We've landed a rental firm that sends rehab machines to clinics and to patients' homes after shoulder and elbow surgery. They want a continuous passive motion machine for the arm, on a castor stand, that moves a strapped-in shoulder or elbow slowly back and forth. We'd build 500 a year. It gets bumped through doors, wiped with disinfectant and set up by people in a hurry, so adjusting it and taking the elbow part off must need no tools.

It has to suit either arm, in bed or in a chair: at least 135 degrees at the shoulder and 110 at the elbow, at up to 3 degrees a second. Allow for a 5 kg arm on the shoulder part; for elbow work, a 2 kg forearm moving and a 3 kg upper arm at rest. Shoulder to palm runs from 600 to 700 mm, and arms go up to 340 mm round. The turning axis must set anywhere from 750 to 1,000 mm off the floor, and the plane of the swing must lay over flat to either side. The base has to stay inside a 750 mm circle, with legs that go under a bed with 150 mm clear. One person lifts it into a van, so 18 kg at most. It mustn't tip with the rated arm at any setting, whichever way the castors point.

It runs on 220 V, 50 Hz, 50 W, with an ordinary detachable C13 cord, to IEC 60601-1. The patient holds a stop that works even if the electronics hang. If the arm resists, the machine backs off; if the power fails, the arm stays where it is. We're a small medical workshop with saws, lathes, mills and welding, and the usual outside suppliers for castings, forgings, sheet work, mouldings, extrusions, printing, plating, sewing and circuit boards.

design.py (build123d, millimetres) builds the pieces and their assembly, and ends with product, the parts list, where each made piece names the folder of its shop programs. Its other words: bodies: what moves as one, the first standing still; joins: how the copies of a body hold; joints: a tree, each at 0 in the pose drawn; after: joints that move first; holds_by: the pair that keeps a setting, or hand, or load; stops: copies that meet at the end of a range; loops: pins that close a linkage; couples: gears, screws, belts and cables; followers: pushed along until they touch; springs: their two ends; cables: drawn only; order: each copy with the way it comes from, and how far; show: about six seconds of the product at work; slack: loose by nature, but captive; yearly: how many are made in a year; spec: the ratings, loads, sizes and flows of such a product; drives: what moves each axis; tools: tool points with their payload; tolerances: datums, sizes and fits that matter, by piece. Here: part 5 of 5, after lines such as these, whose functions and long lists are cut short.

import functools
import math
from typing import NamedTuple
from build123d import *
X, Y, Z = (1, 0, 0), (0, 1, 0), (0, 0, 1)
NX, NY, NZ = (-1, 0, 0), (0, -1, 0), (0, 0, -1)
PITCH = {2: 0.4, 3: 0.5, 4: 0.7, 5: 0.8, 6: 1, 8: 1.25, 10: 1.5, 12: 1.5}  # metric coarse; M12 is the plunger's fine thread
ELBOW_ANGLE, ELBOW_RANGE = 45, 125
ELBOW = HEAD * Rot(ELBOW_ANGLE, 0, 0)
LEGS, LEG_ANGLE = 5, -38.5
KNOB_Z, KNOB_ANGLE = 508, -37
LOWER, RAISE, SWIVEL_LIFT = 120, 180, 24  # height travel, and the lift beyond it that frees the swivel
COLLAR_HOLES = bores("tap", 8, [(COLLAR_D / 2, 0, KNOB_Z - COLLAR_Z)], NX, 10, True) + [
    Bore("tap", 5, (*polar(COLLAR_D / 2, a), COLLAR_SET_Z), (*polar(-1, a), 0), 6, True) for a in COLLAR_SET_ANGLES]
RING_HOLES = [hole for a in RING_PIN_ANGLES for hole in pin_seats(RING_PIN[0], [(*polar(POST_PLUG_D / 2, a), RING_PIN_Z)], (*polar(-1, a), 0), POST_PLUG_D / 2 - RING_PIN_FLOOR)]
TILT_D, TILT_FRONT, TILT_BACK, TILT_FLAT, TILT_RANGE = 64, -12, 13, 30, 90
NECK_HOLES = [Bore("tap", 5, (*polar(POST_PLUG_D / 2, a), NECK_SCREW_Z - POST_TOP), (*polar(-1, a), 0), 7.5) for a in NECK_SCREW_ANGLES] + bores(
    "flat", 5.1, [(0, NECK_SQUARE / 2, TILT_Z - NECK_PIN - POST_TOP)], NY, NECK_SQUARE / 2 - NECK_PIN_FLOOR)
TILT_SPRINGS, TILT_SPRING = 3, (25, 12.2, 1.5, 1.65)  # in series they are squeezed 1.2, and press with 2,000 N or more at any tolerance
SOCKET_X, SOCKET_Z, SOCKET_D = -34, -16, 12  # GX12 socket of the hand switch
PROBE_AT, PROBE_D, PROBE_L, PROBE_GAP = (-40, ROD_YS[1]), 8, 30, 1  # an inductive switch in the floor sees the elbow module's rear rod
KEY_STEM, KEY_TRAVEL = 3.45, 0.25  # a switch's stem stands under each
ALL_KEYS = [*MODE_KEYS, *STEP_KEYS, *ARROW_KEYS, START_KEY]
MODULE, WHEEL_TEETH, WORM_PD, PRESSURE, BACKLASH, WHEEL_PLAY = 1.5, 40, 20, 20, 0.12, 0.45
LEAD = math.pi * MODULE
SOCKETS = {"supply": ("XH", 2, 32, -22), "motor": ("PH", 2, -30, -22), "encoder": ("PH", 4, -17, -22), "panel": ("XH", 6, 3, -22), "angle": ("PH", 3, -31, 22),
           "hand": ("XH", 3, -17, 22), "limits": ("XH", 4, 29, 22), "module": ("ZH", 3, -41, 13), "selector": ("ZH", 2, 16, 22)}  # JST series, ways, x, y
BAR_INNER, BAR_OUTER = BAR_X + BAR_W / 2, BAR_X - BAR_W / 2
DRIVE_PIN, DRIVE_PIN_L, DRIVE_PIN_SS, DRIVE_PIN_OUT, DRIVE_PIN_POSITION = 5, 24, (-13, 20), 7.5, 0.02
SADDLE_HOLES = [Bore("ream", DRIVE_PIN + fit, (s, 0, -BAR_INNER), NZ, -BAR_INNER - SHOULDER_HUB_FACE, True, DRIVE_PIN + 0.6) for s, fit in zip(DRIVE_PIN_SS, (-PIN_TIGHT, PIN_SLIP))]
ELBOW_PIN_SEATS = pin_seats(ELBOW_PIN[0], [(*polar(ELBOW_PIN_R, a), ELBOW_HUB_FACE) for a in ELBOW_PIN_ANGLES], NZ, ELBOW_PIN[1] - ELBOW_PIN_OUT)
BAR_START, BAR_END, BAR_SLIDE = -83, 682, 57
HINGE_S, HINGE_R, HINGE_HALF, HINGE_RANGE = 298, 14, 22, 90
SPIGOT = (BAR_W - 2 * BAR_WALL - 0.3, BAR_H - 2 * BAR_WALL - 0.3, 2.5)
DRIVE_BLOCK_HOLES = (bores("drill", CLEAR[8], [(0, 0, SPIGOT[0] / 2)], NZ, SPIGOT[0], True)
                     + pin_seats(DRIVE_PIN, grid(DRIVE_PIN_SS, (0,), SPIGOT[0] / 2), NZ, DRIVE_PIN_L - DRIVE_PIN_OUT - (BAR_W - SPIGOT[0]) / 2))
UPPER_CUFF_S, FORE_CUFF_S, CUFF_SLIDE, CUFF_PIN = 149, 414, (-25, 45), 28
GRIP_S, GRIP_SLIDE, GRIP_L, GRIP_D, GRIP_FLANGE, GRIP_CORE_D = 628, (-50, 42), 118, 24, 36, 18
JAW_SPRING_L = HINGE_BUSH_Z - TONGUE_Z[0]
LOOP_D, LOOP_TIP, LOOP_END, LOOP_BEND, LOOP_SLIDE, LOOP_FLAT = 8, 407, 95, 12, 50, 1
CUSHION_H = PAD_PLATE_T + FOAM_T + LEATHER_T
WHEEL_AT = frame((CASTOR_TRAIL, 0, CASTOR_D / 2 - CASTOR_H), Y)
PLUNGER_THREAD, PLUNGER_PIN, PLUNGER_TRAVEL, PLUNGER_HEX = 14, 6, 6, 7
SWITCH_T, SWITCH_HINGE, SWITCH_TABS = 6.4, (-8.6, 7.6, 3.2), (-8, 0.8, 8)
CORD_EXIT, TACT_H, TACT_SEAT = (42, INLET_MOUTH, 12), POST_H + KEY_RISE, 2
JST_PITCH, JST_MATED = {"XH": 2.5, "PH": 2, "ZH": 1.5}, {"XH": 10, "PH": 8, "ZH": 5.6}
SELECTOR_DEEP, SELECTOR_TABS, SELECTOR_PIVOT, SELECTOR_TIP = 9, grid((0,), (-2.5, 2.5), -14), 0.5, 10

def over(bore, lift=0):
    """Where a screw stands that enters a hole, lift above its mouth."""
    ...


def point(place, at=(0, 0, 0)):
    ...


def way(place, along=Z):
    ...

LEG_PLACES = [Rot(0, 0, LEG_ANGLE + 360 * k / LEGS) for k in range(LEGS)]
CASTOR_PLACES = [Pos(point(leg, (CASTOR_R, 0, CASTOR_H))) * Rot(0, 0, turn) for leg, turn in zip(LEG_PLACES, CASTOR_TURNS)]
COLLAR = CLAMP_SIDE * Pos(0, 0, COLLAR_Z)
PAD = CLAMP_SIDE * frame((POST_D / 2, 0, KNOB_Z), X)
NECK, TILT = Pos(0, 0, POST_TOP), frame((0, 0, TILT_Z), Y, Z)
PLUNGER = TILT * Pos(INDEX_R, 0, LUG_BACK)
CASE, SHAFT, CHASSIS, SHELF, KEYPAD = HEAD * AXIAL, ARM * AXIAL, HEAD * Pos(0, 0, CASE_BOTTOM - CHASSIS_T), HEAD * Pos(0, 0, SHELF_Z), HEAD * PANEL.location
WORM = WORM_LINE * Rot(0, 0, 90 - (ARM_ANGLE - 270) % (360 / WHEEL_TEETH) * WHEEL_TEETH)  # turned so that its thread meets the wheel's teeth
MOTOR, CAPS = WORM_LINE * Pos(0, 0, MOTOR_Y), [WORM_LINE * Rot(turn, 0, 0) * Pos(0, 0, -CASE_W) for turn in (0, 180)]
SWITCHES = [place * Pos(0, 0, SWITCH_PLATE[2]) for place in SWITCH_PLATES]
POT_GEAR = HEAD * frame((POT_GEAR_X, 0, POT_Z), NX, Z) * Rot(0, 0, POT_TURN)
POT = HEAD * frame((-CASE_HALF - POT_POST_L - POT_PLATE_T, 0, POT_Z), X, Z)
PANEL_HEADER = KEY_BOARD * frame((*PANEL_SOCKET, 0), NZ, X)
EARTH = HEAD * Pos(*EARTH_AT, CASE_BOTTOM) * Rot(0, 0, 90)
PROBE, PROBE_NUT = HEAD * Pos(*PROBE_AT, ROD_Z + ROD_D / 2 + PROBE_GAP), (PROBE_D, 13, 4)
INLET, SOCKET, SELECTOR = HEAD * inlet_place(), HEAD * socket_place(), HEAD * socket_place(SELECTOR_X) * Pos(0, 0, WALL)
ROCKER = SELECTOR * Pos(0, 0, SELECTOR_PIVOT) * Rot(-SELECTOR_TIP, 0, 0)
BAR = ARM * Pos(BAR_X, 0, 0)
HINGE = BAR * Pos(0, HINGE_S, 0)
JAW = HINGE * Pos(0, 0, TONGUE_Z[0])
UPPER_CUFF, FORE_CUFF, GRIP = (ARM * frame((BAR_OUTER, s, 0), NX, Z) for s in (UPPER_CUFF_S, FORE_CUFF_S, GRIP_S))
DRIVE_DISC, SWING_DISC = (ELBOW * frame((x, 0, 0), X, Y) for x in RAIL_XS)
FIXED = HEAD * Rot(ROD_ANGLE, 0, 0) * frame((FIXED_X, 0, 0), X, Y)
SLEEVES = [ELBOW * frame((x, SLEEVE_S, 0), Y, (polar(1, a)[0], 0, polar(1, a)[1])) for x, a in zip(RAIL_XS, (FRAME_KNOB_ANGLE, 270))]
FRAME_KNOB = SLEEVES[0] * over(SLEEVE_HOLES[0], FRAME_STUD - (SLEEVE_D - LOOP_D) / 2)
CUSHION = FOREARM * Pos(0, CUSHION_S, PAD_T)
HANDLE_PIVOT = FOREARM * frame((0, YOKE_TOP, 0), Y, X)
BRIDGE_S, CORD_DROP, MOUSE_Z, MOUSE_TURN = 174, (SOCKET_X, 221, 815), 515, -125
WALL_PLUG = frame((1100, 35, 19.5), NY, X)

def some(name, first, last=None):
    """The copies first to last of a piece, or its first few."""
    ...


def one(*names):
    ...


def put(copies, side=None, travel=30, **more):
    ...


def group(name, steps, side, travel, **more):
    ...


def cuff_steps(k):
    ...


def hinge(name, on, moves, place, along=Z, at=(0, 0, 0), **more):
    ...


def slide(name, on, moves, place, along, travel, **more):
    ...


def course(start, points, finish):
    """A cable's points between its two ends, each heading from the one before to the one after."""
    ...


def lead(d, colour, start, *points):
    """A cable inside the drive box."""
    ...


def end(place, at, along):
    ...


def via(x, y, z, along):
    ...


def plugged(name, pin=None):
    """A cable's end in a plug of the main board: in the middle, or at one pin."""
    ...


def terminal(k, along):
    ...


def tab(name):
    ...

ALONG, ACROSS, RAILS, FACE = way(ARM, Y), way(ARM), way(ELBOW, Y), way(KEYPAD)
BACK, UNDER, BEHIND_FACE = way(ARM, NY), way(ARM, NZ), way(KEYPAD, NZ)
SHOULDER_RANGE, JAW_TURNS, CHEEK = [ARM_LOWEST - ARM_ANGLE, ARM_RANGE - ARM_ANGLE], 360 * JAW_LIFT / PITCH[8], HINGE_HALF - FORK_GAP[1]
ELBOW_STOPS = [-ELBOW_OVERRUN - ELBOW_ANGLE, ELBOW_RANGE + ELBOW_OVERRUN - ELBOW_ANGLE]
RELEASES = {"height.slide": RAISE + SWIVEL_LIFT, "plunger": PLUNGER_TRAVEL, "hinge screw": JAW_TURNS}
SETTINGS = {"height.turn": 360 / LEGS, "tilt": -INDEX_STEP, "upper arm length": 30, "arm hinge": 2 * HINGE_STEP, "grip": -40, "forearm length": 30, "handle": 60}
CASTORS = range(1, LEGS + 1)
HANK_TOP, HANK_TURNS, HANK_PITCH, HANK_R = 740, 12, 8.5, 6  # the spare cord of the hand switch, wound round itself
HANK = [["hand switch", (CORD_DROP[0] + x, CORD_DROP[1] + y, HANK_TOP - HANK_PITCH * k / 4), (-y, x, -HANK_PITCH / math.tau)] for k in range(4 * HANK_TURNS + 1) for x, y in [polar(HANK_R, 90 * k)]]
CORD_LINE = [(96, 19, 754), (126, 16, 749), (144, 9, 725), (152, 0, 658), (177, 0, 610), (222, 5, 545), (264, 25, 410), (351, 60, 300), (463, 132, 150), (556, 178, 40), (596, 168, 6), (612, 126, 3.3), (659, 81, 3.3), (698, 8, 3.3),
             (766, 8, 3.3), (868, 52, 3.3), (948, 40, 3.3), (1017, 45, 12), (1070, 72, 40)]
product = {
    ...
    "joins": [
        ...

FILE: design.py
        *[[c, "Gear case-1", "press"] for c in some("Case dowel", 2)], *[[c, "Motor bracket-1", "press"] for c in some("Bracket dowel", 2)],
        ["Cam stop pin-1", "Gear lid-1", "press"], ["Dust ring-1", "Shoulder hub-1", "glue"], ["Dust ring-2", "Elbow hub-1", "glue"],
        *[[c, "Drive block-1", "press"] for c in some("Drive pin", 2)], ["Drive pin-1", "Bar saddle-1", "press"], *[[c, "Bar saddle-1", "press"] for c in some("Saddle pin", 4)],
        *[[c, "Elbow hub-1", "press"] for c in some("Elbow pin", 2)], *[[c, "Hinge jaw-1", "press"] for c in some("Jaw pin", 3)],
        ["Bar plug-1", "Upper bar-1", "press"], ["Bar plug-2", "Forearm bar-1", "press"], ["Hinge bush-1", "Hinge tongue-1", "press"], ["Grip-1", "Grip core-1", "press"],
        *[[f"Cuff {a}-{k}", f"Cuff {b}-{k}", "glue"] for k in (1, 2, 3) for a, b in (("belt", "tray"), ("liner", "belt"))],  # on self-adhesive hook tape, to come off for washing
        *[join for k, disc in enumerate(one("Drive disc", "Swing disc"), 1) for join in ([f"Rail-{k}", disc, "glue"], [f"Rail pin-{k}", disc, "press"], [f"Rail pin-{k}", f"Rail-{k}", "press"])],
        ["Elbow stop pin-1", "Drive disc-1", "press"],
        *[[f"{name}-{k}", to, "weld"] for k in (1, 2) for name, to in (("Sleeve", f"Rail-{k}"), ("Sleeve boss", f"Sleeve-{k}"), ("Rail", "Bridge-1"), ("Loop rod", "Swivel boss-1"))], ["Pad plate-1", "Bridge-1", "weld"],
        ["Pad foam-1", "Pad plate-1", "glue"], ["Pad cover-1", "Pad foam-1", "glue"], *[[c, "Pad cover-1", "sew"] for c in some("Pad band", 2) + one("Forearm belt")],
        *[[f"{name} {kind} tape-{k}", f"{name} belt-{k}", "sew"] for name, k in (("Cuff", 1), ("Cuff", 2), ("Cuff", 3), ("Forearm", 1)) for kind in ("loop", "hook")],
        ["Handle grip-1", "Handle core-1", "press"],
    ],

    "joints": [
        *[hinge(f"castor {k}", "frame", f"castor {k}", place) for k, place in zip(CASTORS, CASTOR_PLACES)],
        *[hinge(f"wheel {k}", f"castor {k}", f"wheel {k}", place * WHEEL_AT) for k, place in zip(CASTORS, CASTOR_PLACES)],
        {"name": "height", "type": "turn-slide", "on": "frame", "moves": "post", "at": (0, 0, KNOB_Z), "axis": Z, "range": [-LOWER, RAISE + SWIVEL_LIFT], "after": {"height.slide": RAISE + SWIVEL_LIFT},
         "holds_by": ["Pressure pad-1", "Inner column-1"]},
        hinge("tilt", "post", "head", TILT, at=(0, 0, TILT_BACK), range=[-TILT_RANGE, TILT_RANGE], after={"plunger": PLUNGER_TRAVEL}, holds_by=["Plunger pin-1", "Tilt disc-1"]),
        slide("plunger", "head", "plunger", PLUNGER, Z, [0, PLUNGER_TRAVEL]),
        *[slide(f"key {k}", "head", f"key {k}", KEYPAD * Pos(*p), NZ, [0, KEY_TRAVEL]) for k, p in enumerate(ALL_KEYS, 1)],
        hinge("selector", "head", "selector", ROCKER, X, range=[0, 2 * SELECTOR_TIP]),
        hinge("shoulder", "head", "shaft", SHAFT, range=SHOULDER_RANGE),
        hinge("worm", "head", "worm", WORM), hinge("sensor", "head", "sensor", POT),
        *[hinge(f"lever {k + 1}", "head", f"lever {k + 1}", place, NZ, SWITCH_HINGE, range=[0, 10.5]) for k, place in enumerate(SWITCHES)],
        slide("upper arm length", "shaft", "upper arm", BAR, Y, [0, BAR_SLIDE], holds_by=["Clamp washer-1", "Upper bar-1"]),
        hinge("hinge screw", "upper arm", "hinge screw", JAW, NZ, type="screw", pitch=PITCH[8], range=[0, 360 * CHEEK / PITCH[8]], comes_out=True),
        slide("jaw", "upper arm", "jaw", JAW, NZ, [0, CHEEK], comes_out=True),
        hinge("arm hinge", "upper arm", "forearm", HINGE, range=[0, HINGE_RANGE], after={"hinge screw": JAW_TURNS}, holds_by=["Jaw pin-2", "Hinge tongue-1"]),
        slide("forearm cuff", "forearm", "forearm cuff", FORE_CUFF, Y, CUFF_SLIDE, holds_by=["Bar washer-1", "Forearm bar-1"]),
        slide("grip", "forearm", "grip", GRIP, Y, GRIP_SLIDE, holds_by=["Bar washer-2", "Forearm bar-1"]),
        # The elbow frame turns in its fixed disc, and the hub's pins carry it with the shaft. While it is fitted, the main board ends the stroke at its 125 degrees,
        # and its own stop 3 degrees later; the module is taken off for shoulder work beyond that, and for an arm of over about 2 kg.
        hinge("elbow", "head", "elbow frame", SWING_DISC, range=ELBOW_STOPS),
        slide("forearm length", "elbow frame", "loop", SLEEVES[0], Z, [-LOOP_SLIDE, LOOP_SLIDE], holds_by=["Loop knob stud-1", "Loop rod-1"]),
        hinge("handle", "loop", "handle", HANDLE_PIVOT),
        {"name": "hand switch", "type": "ball", "on": "head", "moves": "hand switch", "at": CORD_DROP, "axis": Z, "slack": True},  # it hangs on its cord
    ],
    "stops": [
        {"joint": "height.slide", "at": -LOWER, "between": ["Stop ring-1", "Buffer-1"]}, {"joint": "height.slide", "at": RAISE + SWIVEL_LIFT, "between": ["Stop ring-1", "Guide bush-1"]},
        *[{"joint": joint, "at": at, "between": pair} for joint, ends, pair in (
            ("tilt", (-TILT_RANGE, TILT_RANGE), one("Tilt stop pin", "Tilt disc")), ("upper arm length", (0, BAR_SLIDE), one("Upper bar", "Clamp screw")),
            ("arm hinge", (0, HINGE_RANGE), one("Hinge tongue", "Hinge fork")), ("forearm cuff", CUFF_SLIDE[:1], one("Cuff knob stud", "Forearm bar")),
            ("forearm cuff", CUFF_SLIDE[1:], one("Cuff guide pin", "Forearm bar")), ("grip", GRIP_SLIDE, one("Grip screw", "Forearm bar")),
            ("elbow", ELBOW_STOPS, one("Elbow stop pin", "Stop arm")),
            ("jaw", (0,), one("Hinge jaw", "Hinge tongue")), ("forearm length", (-LOOP_SLIDE, LOOP_SLIDE), ["Loop rod-2", "Loop stop screw-1"])) for at in ends],
    ],
    "loops": [{"between": ["shaft", "elbow frame"], "at": point(SHAFT, ELBOW_PIN_SEATS[0].at), "axis": X}],
    "springs": [{"copy": "Jaw spring-1", "from": ["jaw", point(JAW)], "to": ["forearm", point(JAW, (0, 0, JAW_SPRING_L))]}],
    "couples": [{"follows": "worm", "drive": "shoulder", "ratio": -WHEEL_TEETH, "between": ["Worm-1", "Worm wheel-1"]},
                {"follows": "sensor", "drive": "shoulder", "ratio": -1, "between": ["Sensor gear-1", "Shaft gear-1"]}],
    "followers": [{"joint": f"lever {k}", "between": [f"Limit switch lever-{k}", "Limit cam-1"], "toward": -1} for k in (1, 2)]
    + [{"joint": "jaw", "between": ["Hinge jaw-1", "Clamp screw-2"], "toward": 1}],
    # The worm's 40:1 at 41% asks 2.4 N m of the gearhead's 3 for 40 N m, and gives 55 at the current limit of 1.1 A; the controller reverses at 40.
    # That limit holds only while the selector says shoulder and the module switch finds no elbow frame. Otherwise, or with a lead of either broken, it is 0.47 A (20 N m), and
    # the controller reverses at 10 over the frames' own weight (7.5 at most), which it learns in an empty stroke. It starts only if selector and programme agree.
    # Against tipping, a sensor on the main board reads the head's tilt. Upright, with the bar out over the castors, the drive reverses at 25 N m over the frames' weight, or 22 with a
    # long arm keyed in; the stand bears 35 and 31 on a level floor with its castors turned in, and the difference is kept for slopes. Tilted, it runs only in the sectors over the base in which the stand bears the rated arm, to which
    # the bar is turned on its hub. Half a degree of lean, a castor 5 mm up, reverses the drive and sounds the buzzer. It counts beyond the head's own give and play on the column,
    # which the controller learns in the first stroke and takes as 2 degrees at most.
    "drives": [{"joint": "shoulder", "by": ["Motor gearhead-1", "Motor shaft-1"], "rated": 40, "peak": 55, "speed": 3.7, "brake": False}],
    "tools": [{"on": "Cuff tray-2", "at": point(FORE_CUFF, (0, 44, 8)), "payload_kg": 5}, {"on": "Pad cover-1", "at": point(CUSHION, (0, 0, CUSHION_H)), "payload_kg": 2}],
    # Mains, 220 V 0.3 A: cord, inlet with a T 1 A fuse in each pole and a two-pole switch, double-insulated live and neutral leads to the supply (4 kV, leakage under 0.1 mA);
    # earth to its own screw on the chassis, and on to the supply.
    # 24 V 2.2 A: supply to the main board's 2 A fuse, the H-bridge (3.6 A peak, limited to 1.1 A) and the module switch (three cores). The motor's two-core lead is fed through the relay,
    # the shunt and both limit switches (two leads each), which cut it in their own direction without the controller; the worm locks itself, so there is no brake.
    # 5 V 0.5 A: converter on the main board, for the controller, the encoder (four cores), the potentiometer (three), the selector (two) and the keypad with its display (six);
    # 3.3 V from it for the tilt sensor.
    # Stop: the relay holds itself through the hand switch's closed contact. A click or a broken cord drops it and shorts the motor, until run or start is pressed again.
    "cables": [
        {"d": 6.5, "finish": "black rubber", "through": [["frame" if k else "head", *p] for k, p in enumerate(course(end(INLET, CORD_EXIT, X), CORD_LINE, end(WALL_PLUG, (0, 0, 0), Z)))]},
        {"d": 3, "finish": "black rubber", "through": [["head", *end(SOCKET, (0, 0, 35), Z)], ["head", CORD_DROP, NZ], ["hand switch", (*CORD_DROP[:2], HANK_TOP + 25), NZ], *HANK,
                                                       ["hand switch", (*CORD_DROP[:2], HANK_TOP - HANK_TURNS * HANK_PITCH - 25), NZ], ["hand switch", (*CORD_DROP[:2], MOUSE_Z), NZ]]},
        lead(2, "brown", tab("live"), via(26.5, -80, -35, NY), via(26.5, -128, -35, NY), via(46, -169, -35, (0.8, -0.6, 0)), via(58, -172.5, -19, Z), terminal(0, NX)),
        lead(2, "blue", tab("neutral"), via(26.5, -80, -43, NY), via(26.5, -124, -43, NY), via(47, -161, -41, (0.8, -0.6, 0)), via(58, -166, -19, Z), terminal(1, NX)),
        lead(2, "green", tab("earth"), via(26.5, -108, -39, NY), via(36, -126, -49, (0.6, -0.6, -0.5)), end(EARTH, (17, 0, 2.15), NX)),
        lead(2, "green", end(EARTH, (17, 0, 2.15), X), via(53, -141, -48, Z), via(58, -159.5, -19, Z), terminal(2, NX)),
        lead(2, "black", terminal(3, X), via(55, -135, 9, Y), via(44, -110, 12, Y), plugged("supply", 2)),
        lead(2, "red", terminal(4, X), via(53, -127, 6, Y), via(41, -110, 10, Y), plugged("supply", 1)),
        lead(3, "red", end(MOTOR, (21, 4, -103.5), X), via(-36, -170, -37, Y), via(-42, -130, -37, Y), via(-56.5, -114.5, -19, Z), via(-44, -97, 14, X), plugged("motor")),
        lead(3, "grey", end(MOTOR, (21, -4, -103.5), X), via(-36, -170, -45, Y), via(-42, -128, -45, Y), via(-56.5, -109, -19, Z), via(-36, -94, 18, X), plugged("encoder")),
        lead(2.5, "black", end(PROBE, (0, 0, PROBE_L), Z), via(-43, -73, -30, NY), via(-50, -95, -31, (-0.6, -0.8, 0)), via(-56.5, -103.5, -19, Z), via(-53, -84, 14, Y), plugged("module")),
        *[lead(1.2, colour, end(PANEL_HEADER, (JST_PITCH["XH"] * k, 0, JST_MATED["XH"]), Z), via(22 + 1.5 * k, -84, 20, Y), via(14, -70 + 1.5 * k, 15, NX), via(3 - 1.5 * k, -82, 13, NY), plugged("panel", 3.5 - k))
          for k, colour in zip((-2.5, -1.5, -0.5, 0.5, 1.5, 2.5), ("grey", "orange", "yellow", "white", "black", "red"))],
        *[lead(1.2, colour, end(POT, (5 * k, -17.5, -3.5), NY), via(-55 + 1.5 * k, 27, -22, Z), via(-53 + 1.5 * k, 12, 20, NY), via(-45 + 1.5 * k, -30, 22, NY), plugged("angle", 2 + k))
          for k, colour in zip((-1, 0, 1), ("red", "white", "black"))],
        lead(2.5, "black", end(SOCKET, (0, 0, -10), NZ), via(-37, 30, 0, Z), via(-36, 8, 28, NY), via(-35, -28, 28, NY), via(-24, -46, 20, (0.5, -0.2, -0.8)), plugged("hand")),
        *[lead(1, "orange", end(SELECTOR, at, NZ), via(43.5, 31, SOCKET_Z - at[1] + 2, NY), via(46 - 1.5 * k, 19, 14, (0, -0.6, 0.8)), via(45 - 1.5 * k, -16, 28, NY),
               via(24 - 2.5 * k, -46, 22, (-0.7, -0.4, -0.6)), plugged("selector", 2 - k)) for k, at in enumerate(SELECTOR_TABS)],
        *[lead(1.4, "yellow", end(SWITCHES[k // 2], (SWITCH_TABS[2 * (k % 2)], -9.2, SWITCH_T / 2), Z), via(50 + 1.5 * k, (-30, 18)[k // 2], -42, Z), via(50 + 1.5 * k, -34, 0, Z),
               via(37 + 1.5 * k, -44, 14, (-0.7, -0.7, 0)), plugged("limits", k + 1)) for k in range(4)],
    ],
    "order": [
        put("Column-1"), put("Column key-1", NZ, 390), put("Base hub-1", NZ, 70), put("Foot plate-1", NZ),
        *[put(f"{name}-{k}", way(place, X)) for k, place in zip(CASTORS, LEG_PLACES) for name in ("Leg", "Leg end")], put(some("Castor nut", LEGS), NZ),
        *[put([f"Castor {part}-{k}" for part in ("head", "fork", "wheel", "tyre")], NZ) for k in CASTORS],
        put("Buffer-1", Z, 420),
        *group("inner column", [put("Inner column-1"), put("Stop ring-1", NZ), *[put(f"Ring pin-{k}", way(over(hole))) for k, hole in enumerate(RING_HOLES, 1)],
                                put("Guide bush-1", Z, 240), put("Pressure pad-1", way(PAD), 12)], Z, 340),
        put("Collar-1", Z, 200), *[put(f"Collar set screw-{k}", way(COLLAR * over(COLLAR_HOLES[k]))) for k in (1, 2)], put(one("Height knob", "Height knob stud"), way(PAD)),
        *group("tilt disc", [put("Tilt disc-1"), put("Neck-1", NZ), put("Neck pin-1", Y), put(one("Gas spring tube", "Gas spring rod"), NZ)], Z, 620),
        *[put(f"Neck screw-{k + 1}", way(over(NECK_HOLES[k]))) for k in range(3)],
        *group("tilt bracket", [put("Tilt bracket-1"), put("Tilt stop pin-1", NY), put("Tilt washer-1", NY)], Y, 30),
        *[put(c, Y) for c in some("Tilt spring", TILT_SPRINGS)], put("Tilt screw-1", Y, 45), put(one("Plunger body", "Plunger pin"), Y, 40), put("Mounting block-1", Z), put(some("Block screw", 2), Z, 35),
        *group("lower cover", [put("Lower cover-1"), put("Hand socket-1", way(SOCKET, NZ)), put("Hand socket nut-1", way(SOCKET))], Z, 30),
        *group("drive", [
            put("Gear case-1"), put(some("Case dowel", 2), NZ),
            *group("output shaft", [put("Output shaft-1"), put("Drive key-2", ALONG, 10), put("Worm wheel-1", X, 120), put("Spacer-1", X, 100),
                                    *[put([f"Main bearing {part} ring-{k}" for part in ("inner", "outer")], side, 100) for k, side in ((1, NX), (2, X))]], X, 125),
            *group("lid", [put("Gear lid-1"), put("Cam stop pin-1", X)], X, 100), put(some("Lid screw", 3), X),
            *group("worm", [put("Worm-1"), put(["Worm bearing inner ring-2", "Worm bearing outer ring-2"], NY, 45)], NY, 80, lead=LEAD, at=point(WORM)),
            put(one("Worm bearing inner ring", "Worm bearing outer ring"), Y), put("Worm shim-1", NY), put("Worm shim-2", Y),
            put("Bearing cap-1", NY), put(some("Cap screw", 4), NY), put("Bearing cap-2", Y), put(some("Cap screw", 5, 8), Y),
            put("Cam key-1", ALONG, 10), put("Limit cam-1", X, 80), put("Cam set screw-1", ALONG),
            put(some("Switch plate", 2), X), *[put([f"Limit switch-{k}", f"Limit switch lever-{k}"], X) for k in (1, 2)],
            put(some("Switch pivot screw", 2) + some("Switch screw", 2) + some("Switch lock screw", 2), X),
            put("Gear key-1", ALONG, 10), put("Shaft gear-1", NX, 70), put("Gear set screw-1", ACROSS), put(["Drive key-1", "Drive key-3"], ALONG), put(some("Sensor standoff", 2), NX),
            *group("sensor", [put("Sensor bracket-1"), put(one("Potentiometer", "Potentiometer shaft"), NX), put("Potentiometer nut-1", X), put("Sensor gear-1", X),
                              put("Sensor set screw-1", way(POT_GEAR, X))], NZ, 40), put(some("Sensor screw", 2), NX),
            put("Coupling-1", NY),
            *group("motor", [put("Motor bracket-1"), put(some("Bracket dowel", 2), NZ), put(one("Motor gearhead", "Motor", "Motor shaft"), NY), put(some("Motor screw", 4), Y)], NY, 30),
            put(some("Coupling set screw", 2), way(WORM, X)),
            *group("chassis", [put("Chassis-1"), put("Module switch-1", Z), put("Module switch nut-1", NZ), put("Module switch nut-2", Z)], NZ, 30),
            put(some("Case screw", 4) + some("Bracket screw", 2), NZ)], Z, 90),
        put(some("Chassis screw", 4), Z), put("Earth terminal-1", Z), put("Earth washer-1", Z), put("Earth screw-1", Z), put(some("Shelf standoff", 5), Z), put("Mains inlet-1", way(INLET), 45),
        put(one("Torque selector", "Selector rocker"), way(SELECTOR)),
        *group("shelf", [put("Shelf-1"), put("Edge guard-1", X), put("Edge guard-2", NX), put(some("Board standoff", 4), NZ), put("Power supply-1", Z), put(some("Supply screw", 4), NZ),
                         *group("main board", [put("Main board-1"), put([f"{name.title()} connector-1" for name in SOCKETS], Z)], Z, 30), put(some("Board screw", 4), Z)], Z, 40),
        put(some("Shelf screw", 5), Z),
        *group("upper cover", [put("Upper cover-1"), put(some("Cover insert", 4), NZ), *group("keypad", [
            put("Panel plate-1"), put(some("Panel standoff", 5), FACE), put("Overlay-1", FACE), put("Window-1", BEHIND_FACE),
            *group("panel board", [put("Panel board-1"), *[put([f"Key switch-{k + 1}", f"Key stem-{k + 1}"], FACE) for k in range(len(ALL_KEYS))], put("Display-1", FACE),
                                   put("Keypad connector-1", BEHIND_FACE)], BEHIND_FACE, 30),
            put(some("Panel screw", 5), BEHIND_FACE)], FACE, 40)], Z, 80),
        put(some("Cover screw", 4), NZ, 120),
        *group("shoulder hub", [put("Shoulder hub-1"), put("Dust ring-1", X)], NX, 40), *group("elbow hub", [put("Elbow hub-1"), put("Dust ring-2", NX), put(some("Elbow pin", 2), X)], X, 50),
        put("Hub set screw-1", UNDER), put("Hub set screw-2", ACROSS),
        *group("elbow module", [
            put("Bridge-1"), put(some("Rail", 2), way(ELBOW, NY), 10), put(some("Sleeve", 2), RAILS),
            *[put(f"Sleeve boss-{k}", way(place, X)) for k, place in enumerate(SLEEVES, 1)], put("Pad plate-1", way(ELBOW)), put(one("Drive disc", "Swing disc"), way(ELBOW, NY)),
            put(some("Rail pin", 2), way(ELBOW, NZ), 45), put("Elbow stop pin-1", X, 20),
            *group("loop", [put("Swivel boss-1"), put("Loop rod-1", NX), put("Loop rod-2", X),
                            *group("handle", [put("Yoke-1"), *group("handle grip", [put("Handle core-1"), put("Handle grip-1", X, 110)], way(ELBOW), 30),
                                              put("Handle screw-1", NX), put("Handle screw-2", X)], way(ELBOW), 30),
                            put("Swivel washer-1", way(ELBOW), 20), put("Swivel screw-1", RAILS), put("Swivel nut-1", way(ELBOW, NY), 12)], RAILS, 130),
            put("Loop stop screw-1", way(SLEEVES[1], X)), put(one("Loop knob", "Loop knob stud"), way(FRAME_KNOB)),
            put("Pad foam-1", way(ELBOW)), put("Pad cover-1", way(ELBOW)), put(some("Pad band", 2), in_place="tied"),  # the bands are wrapped round and sewn
            *group("forearm belt", [put("Forearm belt-1"), *[put(c, RAILS, 70) for c in one("Forearm loop tape", "Forearm hook tape")]], way(ELBOW), 30),
            *group("seat", [put("Seat carrier-1"), put("Front rod-1", NX), put("Rear rod-1", X, 240), put(some("Carrier set screw", 2), Z), put("Fixed disc-1", way(FIXED, NX)), put("Disc set screw-1", X),
                            put("Arm spacer-1", NX, 200), put("Stop arm-1", NX, 170),
                            *group("seat cuff", cuff_steps(3), Z, 30), put(one("Seat knob", "Seat knob stud"), NZ, 40)], X, 30),
            put("Pivot washer-1", Z, 45), put("Pivot screw-1", X, 45)], X, 130),
        put("Elbow screw-1", X), put("Rod knob washer-1", NZ, 5), put(one("Rod knob", "Rod knob stud"), NZ, 20),
        *group("shoulder arm", [
            put("Upper bar-1"), put("Drive block-1", BACK, 135), put(some("Drive pin", 2), X), *group("saddle", [put("Bar saddle-1"), put(some("Saddle pin", 4), X)], X, 20),
            put("Bar plug-1", BACK), put("Hinge fork-1", ALONG, 40),
            *group("forearm bar", [put("Hinge tongue-1"), put("Hinge bush-1", ACROSS, 40), put("Forearm bar-1", ALONG, 40), put("Bar plug-2", ALONG)], ALONG, 40),
            put(["Bar screw-1", "Bar screw-3"], ACROSS), put(["Bar screw-2", "Bar screw-4"], UNDER), put("Jaw spring-1", UNDER),
            *group("jaw", [put("Hinge jaw-1"), put(some("Jaw pin", 3), ACROSS)], UNDER, 30), put("Clamp screw-2", UNDER, 55),
            put(some("Cuff spacer", 2) + some("Bar washer", 2), X),
            *group("upper cuff", cuff_steps(1), NX, 30), put(some("Cuff screw", 2), X, 40), *group("forearm cuff", cuff_steps(2), NX, 30), put(one("Cuff knob", "Cuff knob stud"), X, 40),
            *group("grip", [put("Grip core-1"), put("Grip-1", NX, 110)], NX, 20), put("Grip screw-1", X, 50)], NX, 30),
        put("Clamp washer-1", NX), put("Clamp screw-1", NX, 55),
        put("Hand plug-1", way(SOCKET)), put("Hand switch-1", NZ), put("Cord connector-1", way(INLET), 19), put("Mains plug-1", Z),
    ],
    "show": [{"move": {"shoulder": -40}, "seconds": 0.9}, {"move": {"shoulder": ELBOW_RANGE - ELBOW_ANGLE}, "seconds": 2}, {"move": {"shoulder": 0, **RELEASES}, "seconds": 1.4},
             {"move": SETTINGS, "seconds": 1}, {"move": dict.fromkeys(SETTINGS, 0), "seconds": 1}, {"move": dict.fromkeys(RELEASES, 0), "seconds": 0.6}],
    # In saddle and block, the holes of both drive pins are spotted, drilled and reamed in one set-up, and gauged.
    "tolerances": {name: {"general": "ISO 2768-mK", "datums": [(0, SPIGOT[1] / 3, face), *[point(over(hole, -hole.depth / 2)) for hole in holes]],
                          "features": [{"at": point(over(hole, -hole.depth / 2)), "size": "H7", "position": DRIVE_PIN_POSITION, "ra": 0.8} for hole in holes]}
                   for name, face, holes in (("Bar saddle", -BAR_INNER, SADDLE_HOLES), ("Drive block", SPIGOT[0] / 2, DRIVE_BLOCK_HOLES[1:]))},
    "spec": {"grams": 14400, "volts": 220, "watts": 50,
             "loads": [{"on": "Cuff tray-2", "newtons": 50, "way": NZ}, {"on": "Pad cover-1", "newtons": 20, "way": NZ}, {"on": "Cuff tray-3", "newtons": 30, "way": NZ}]},
}
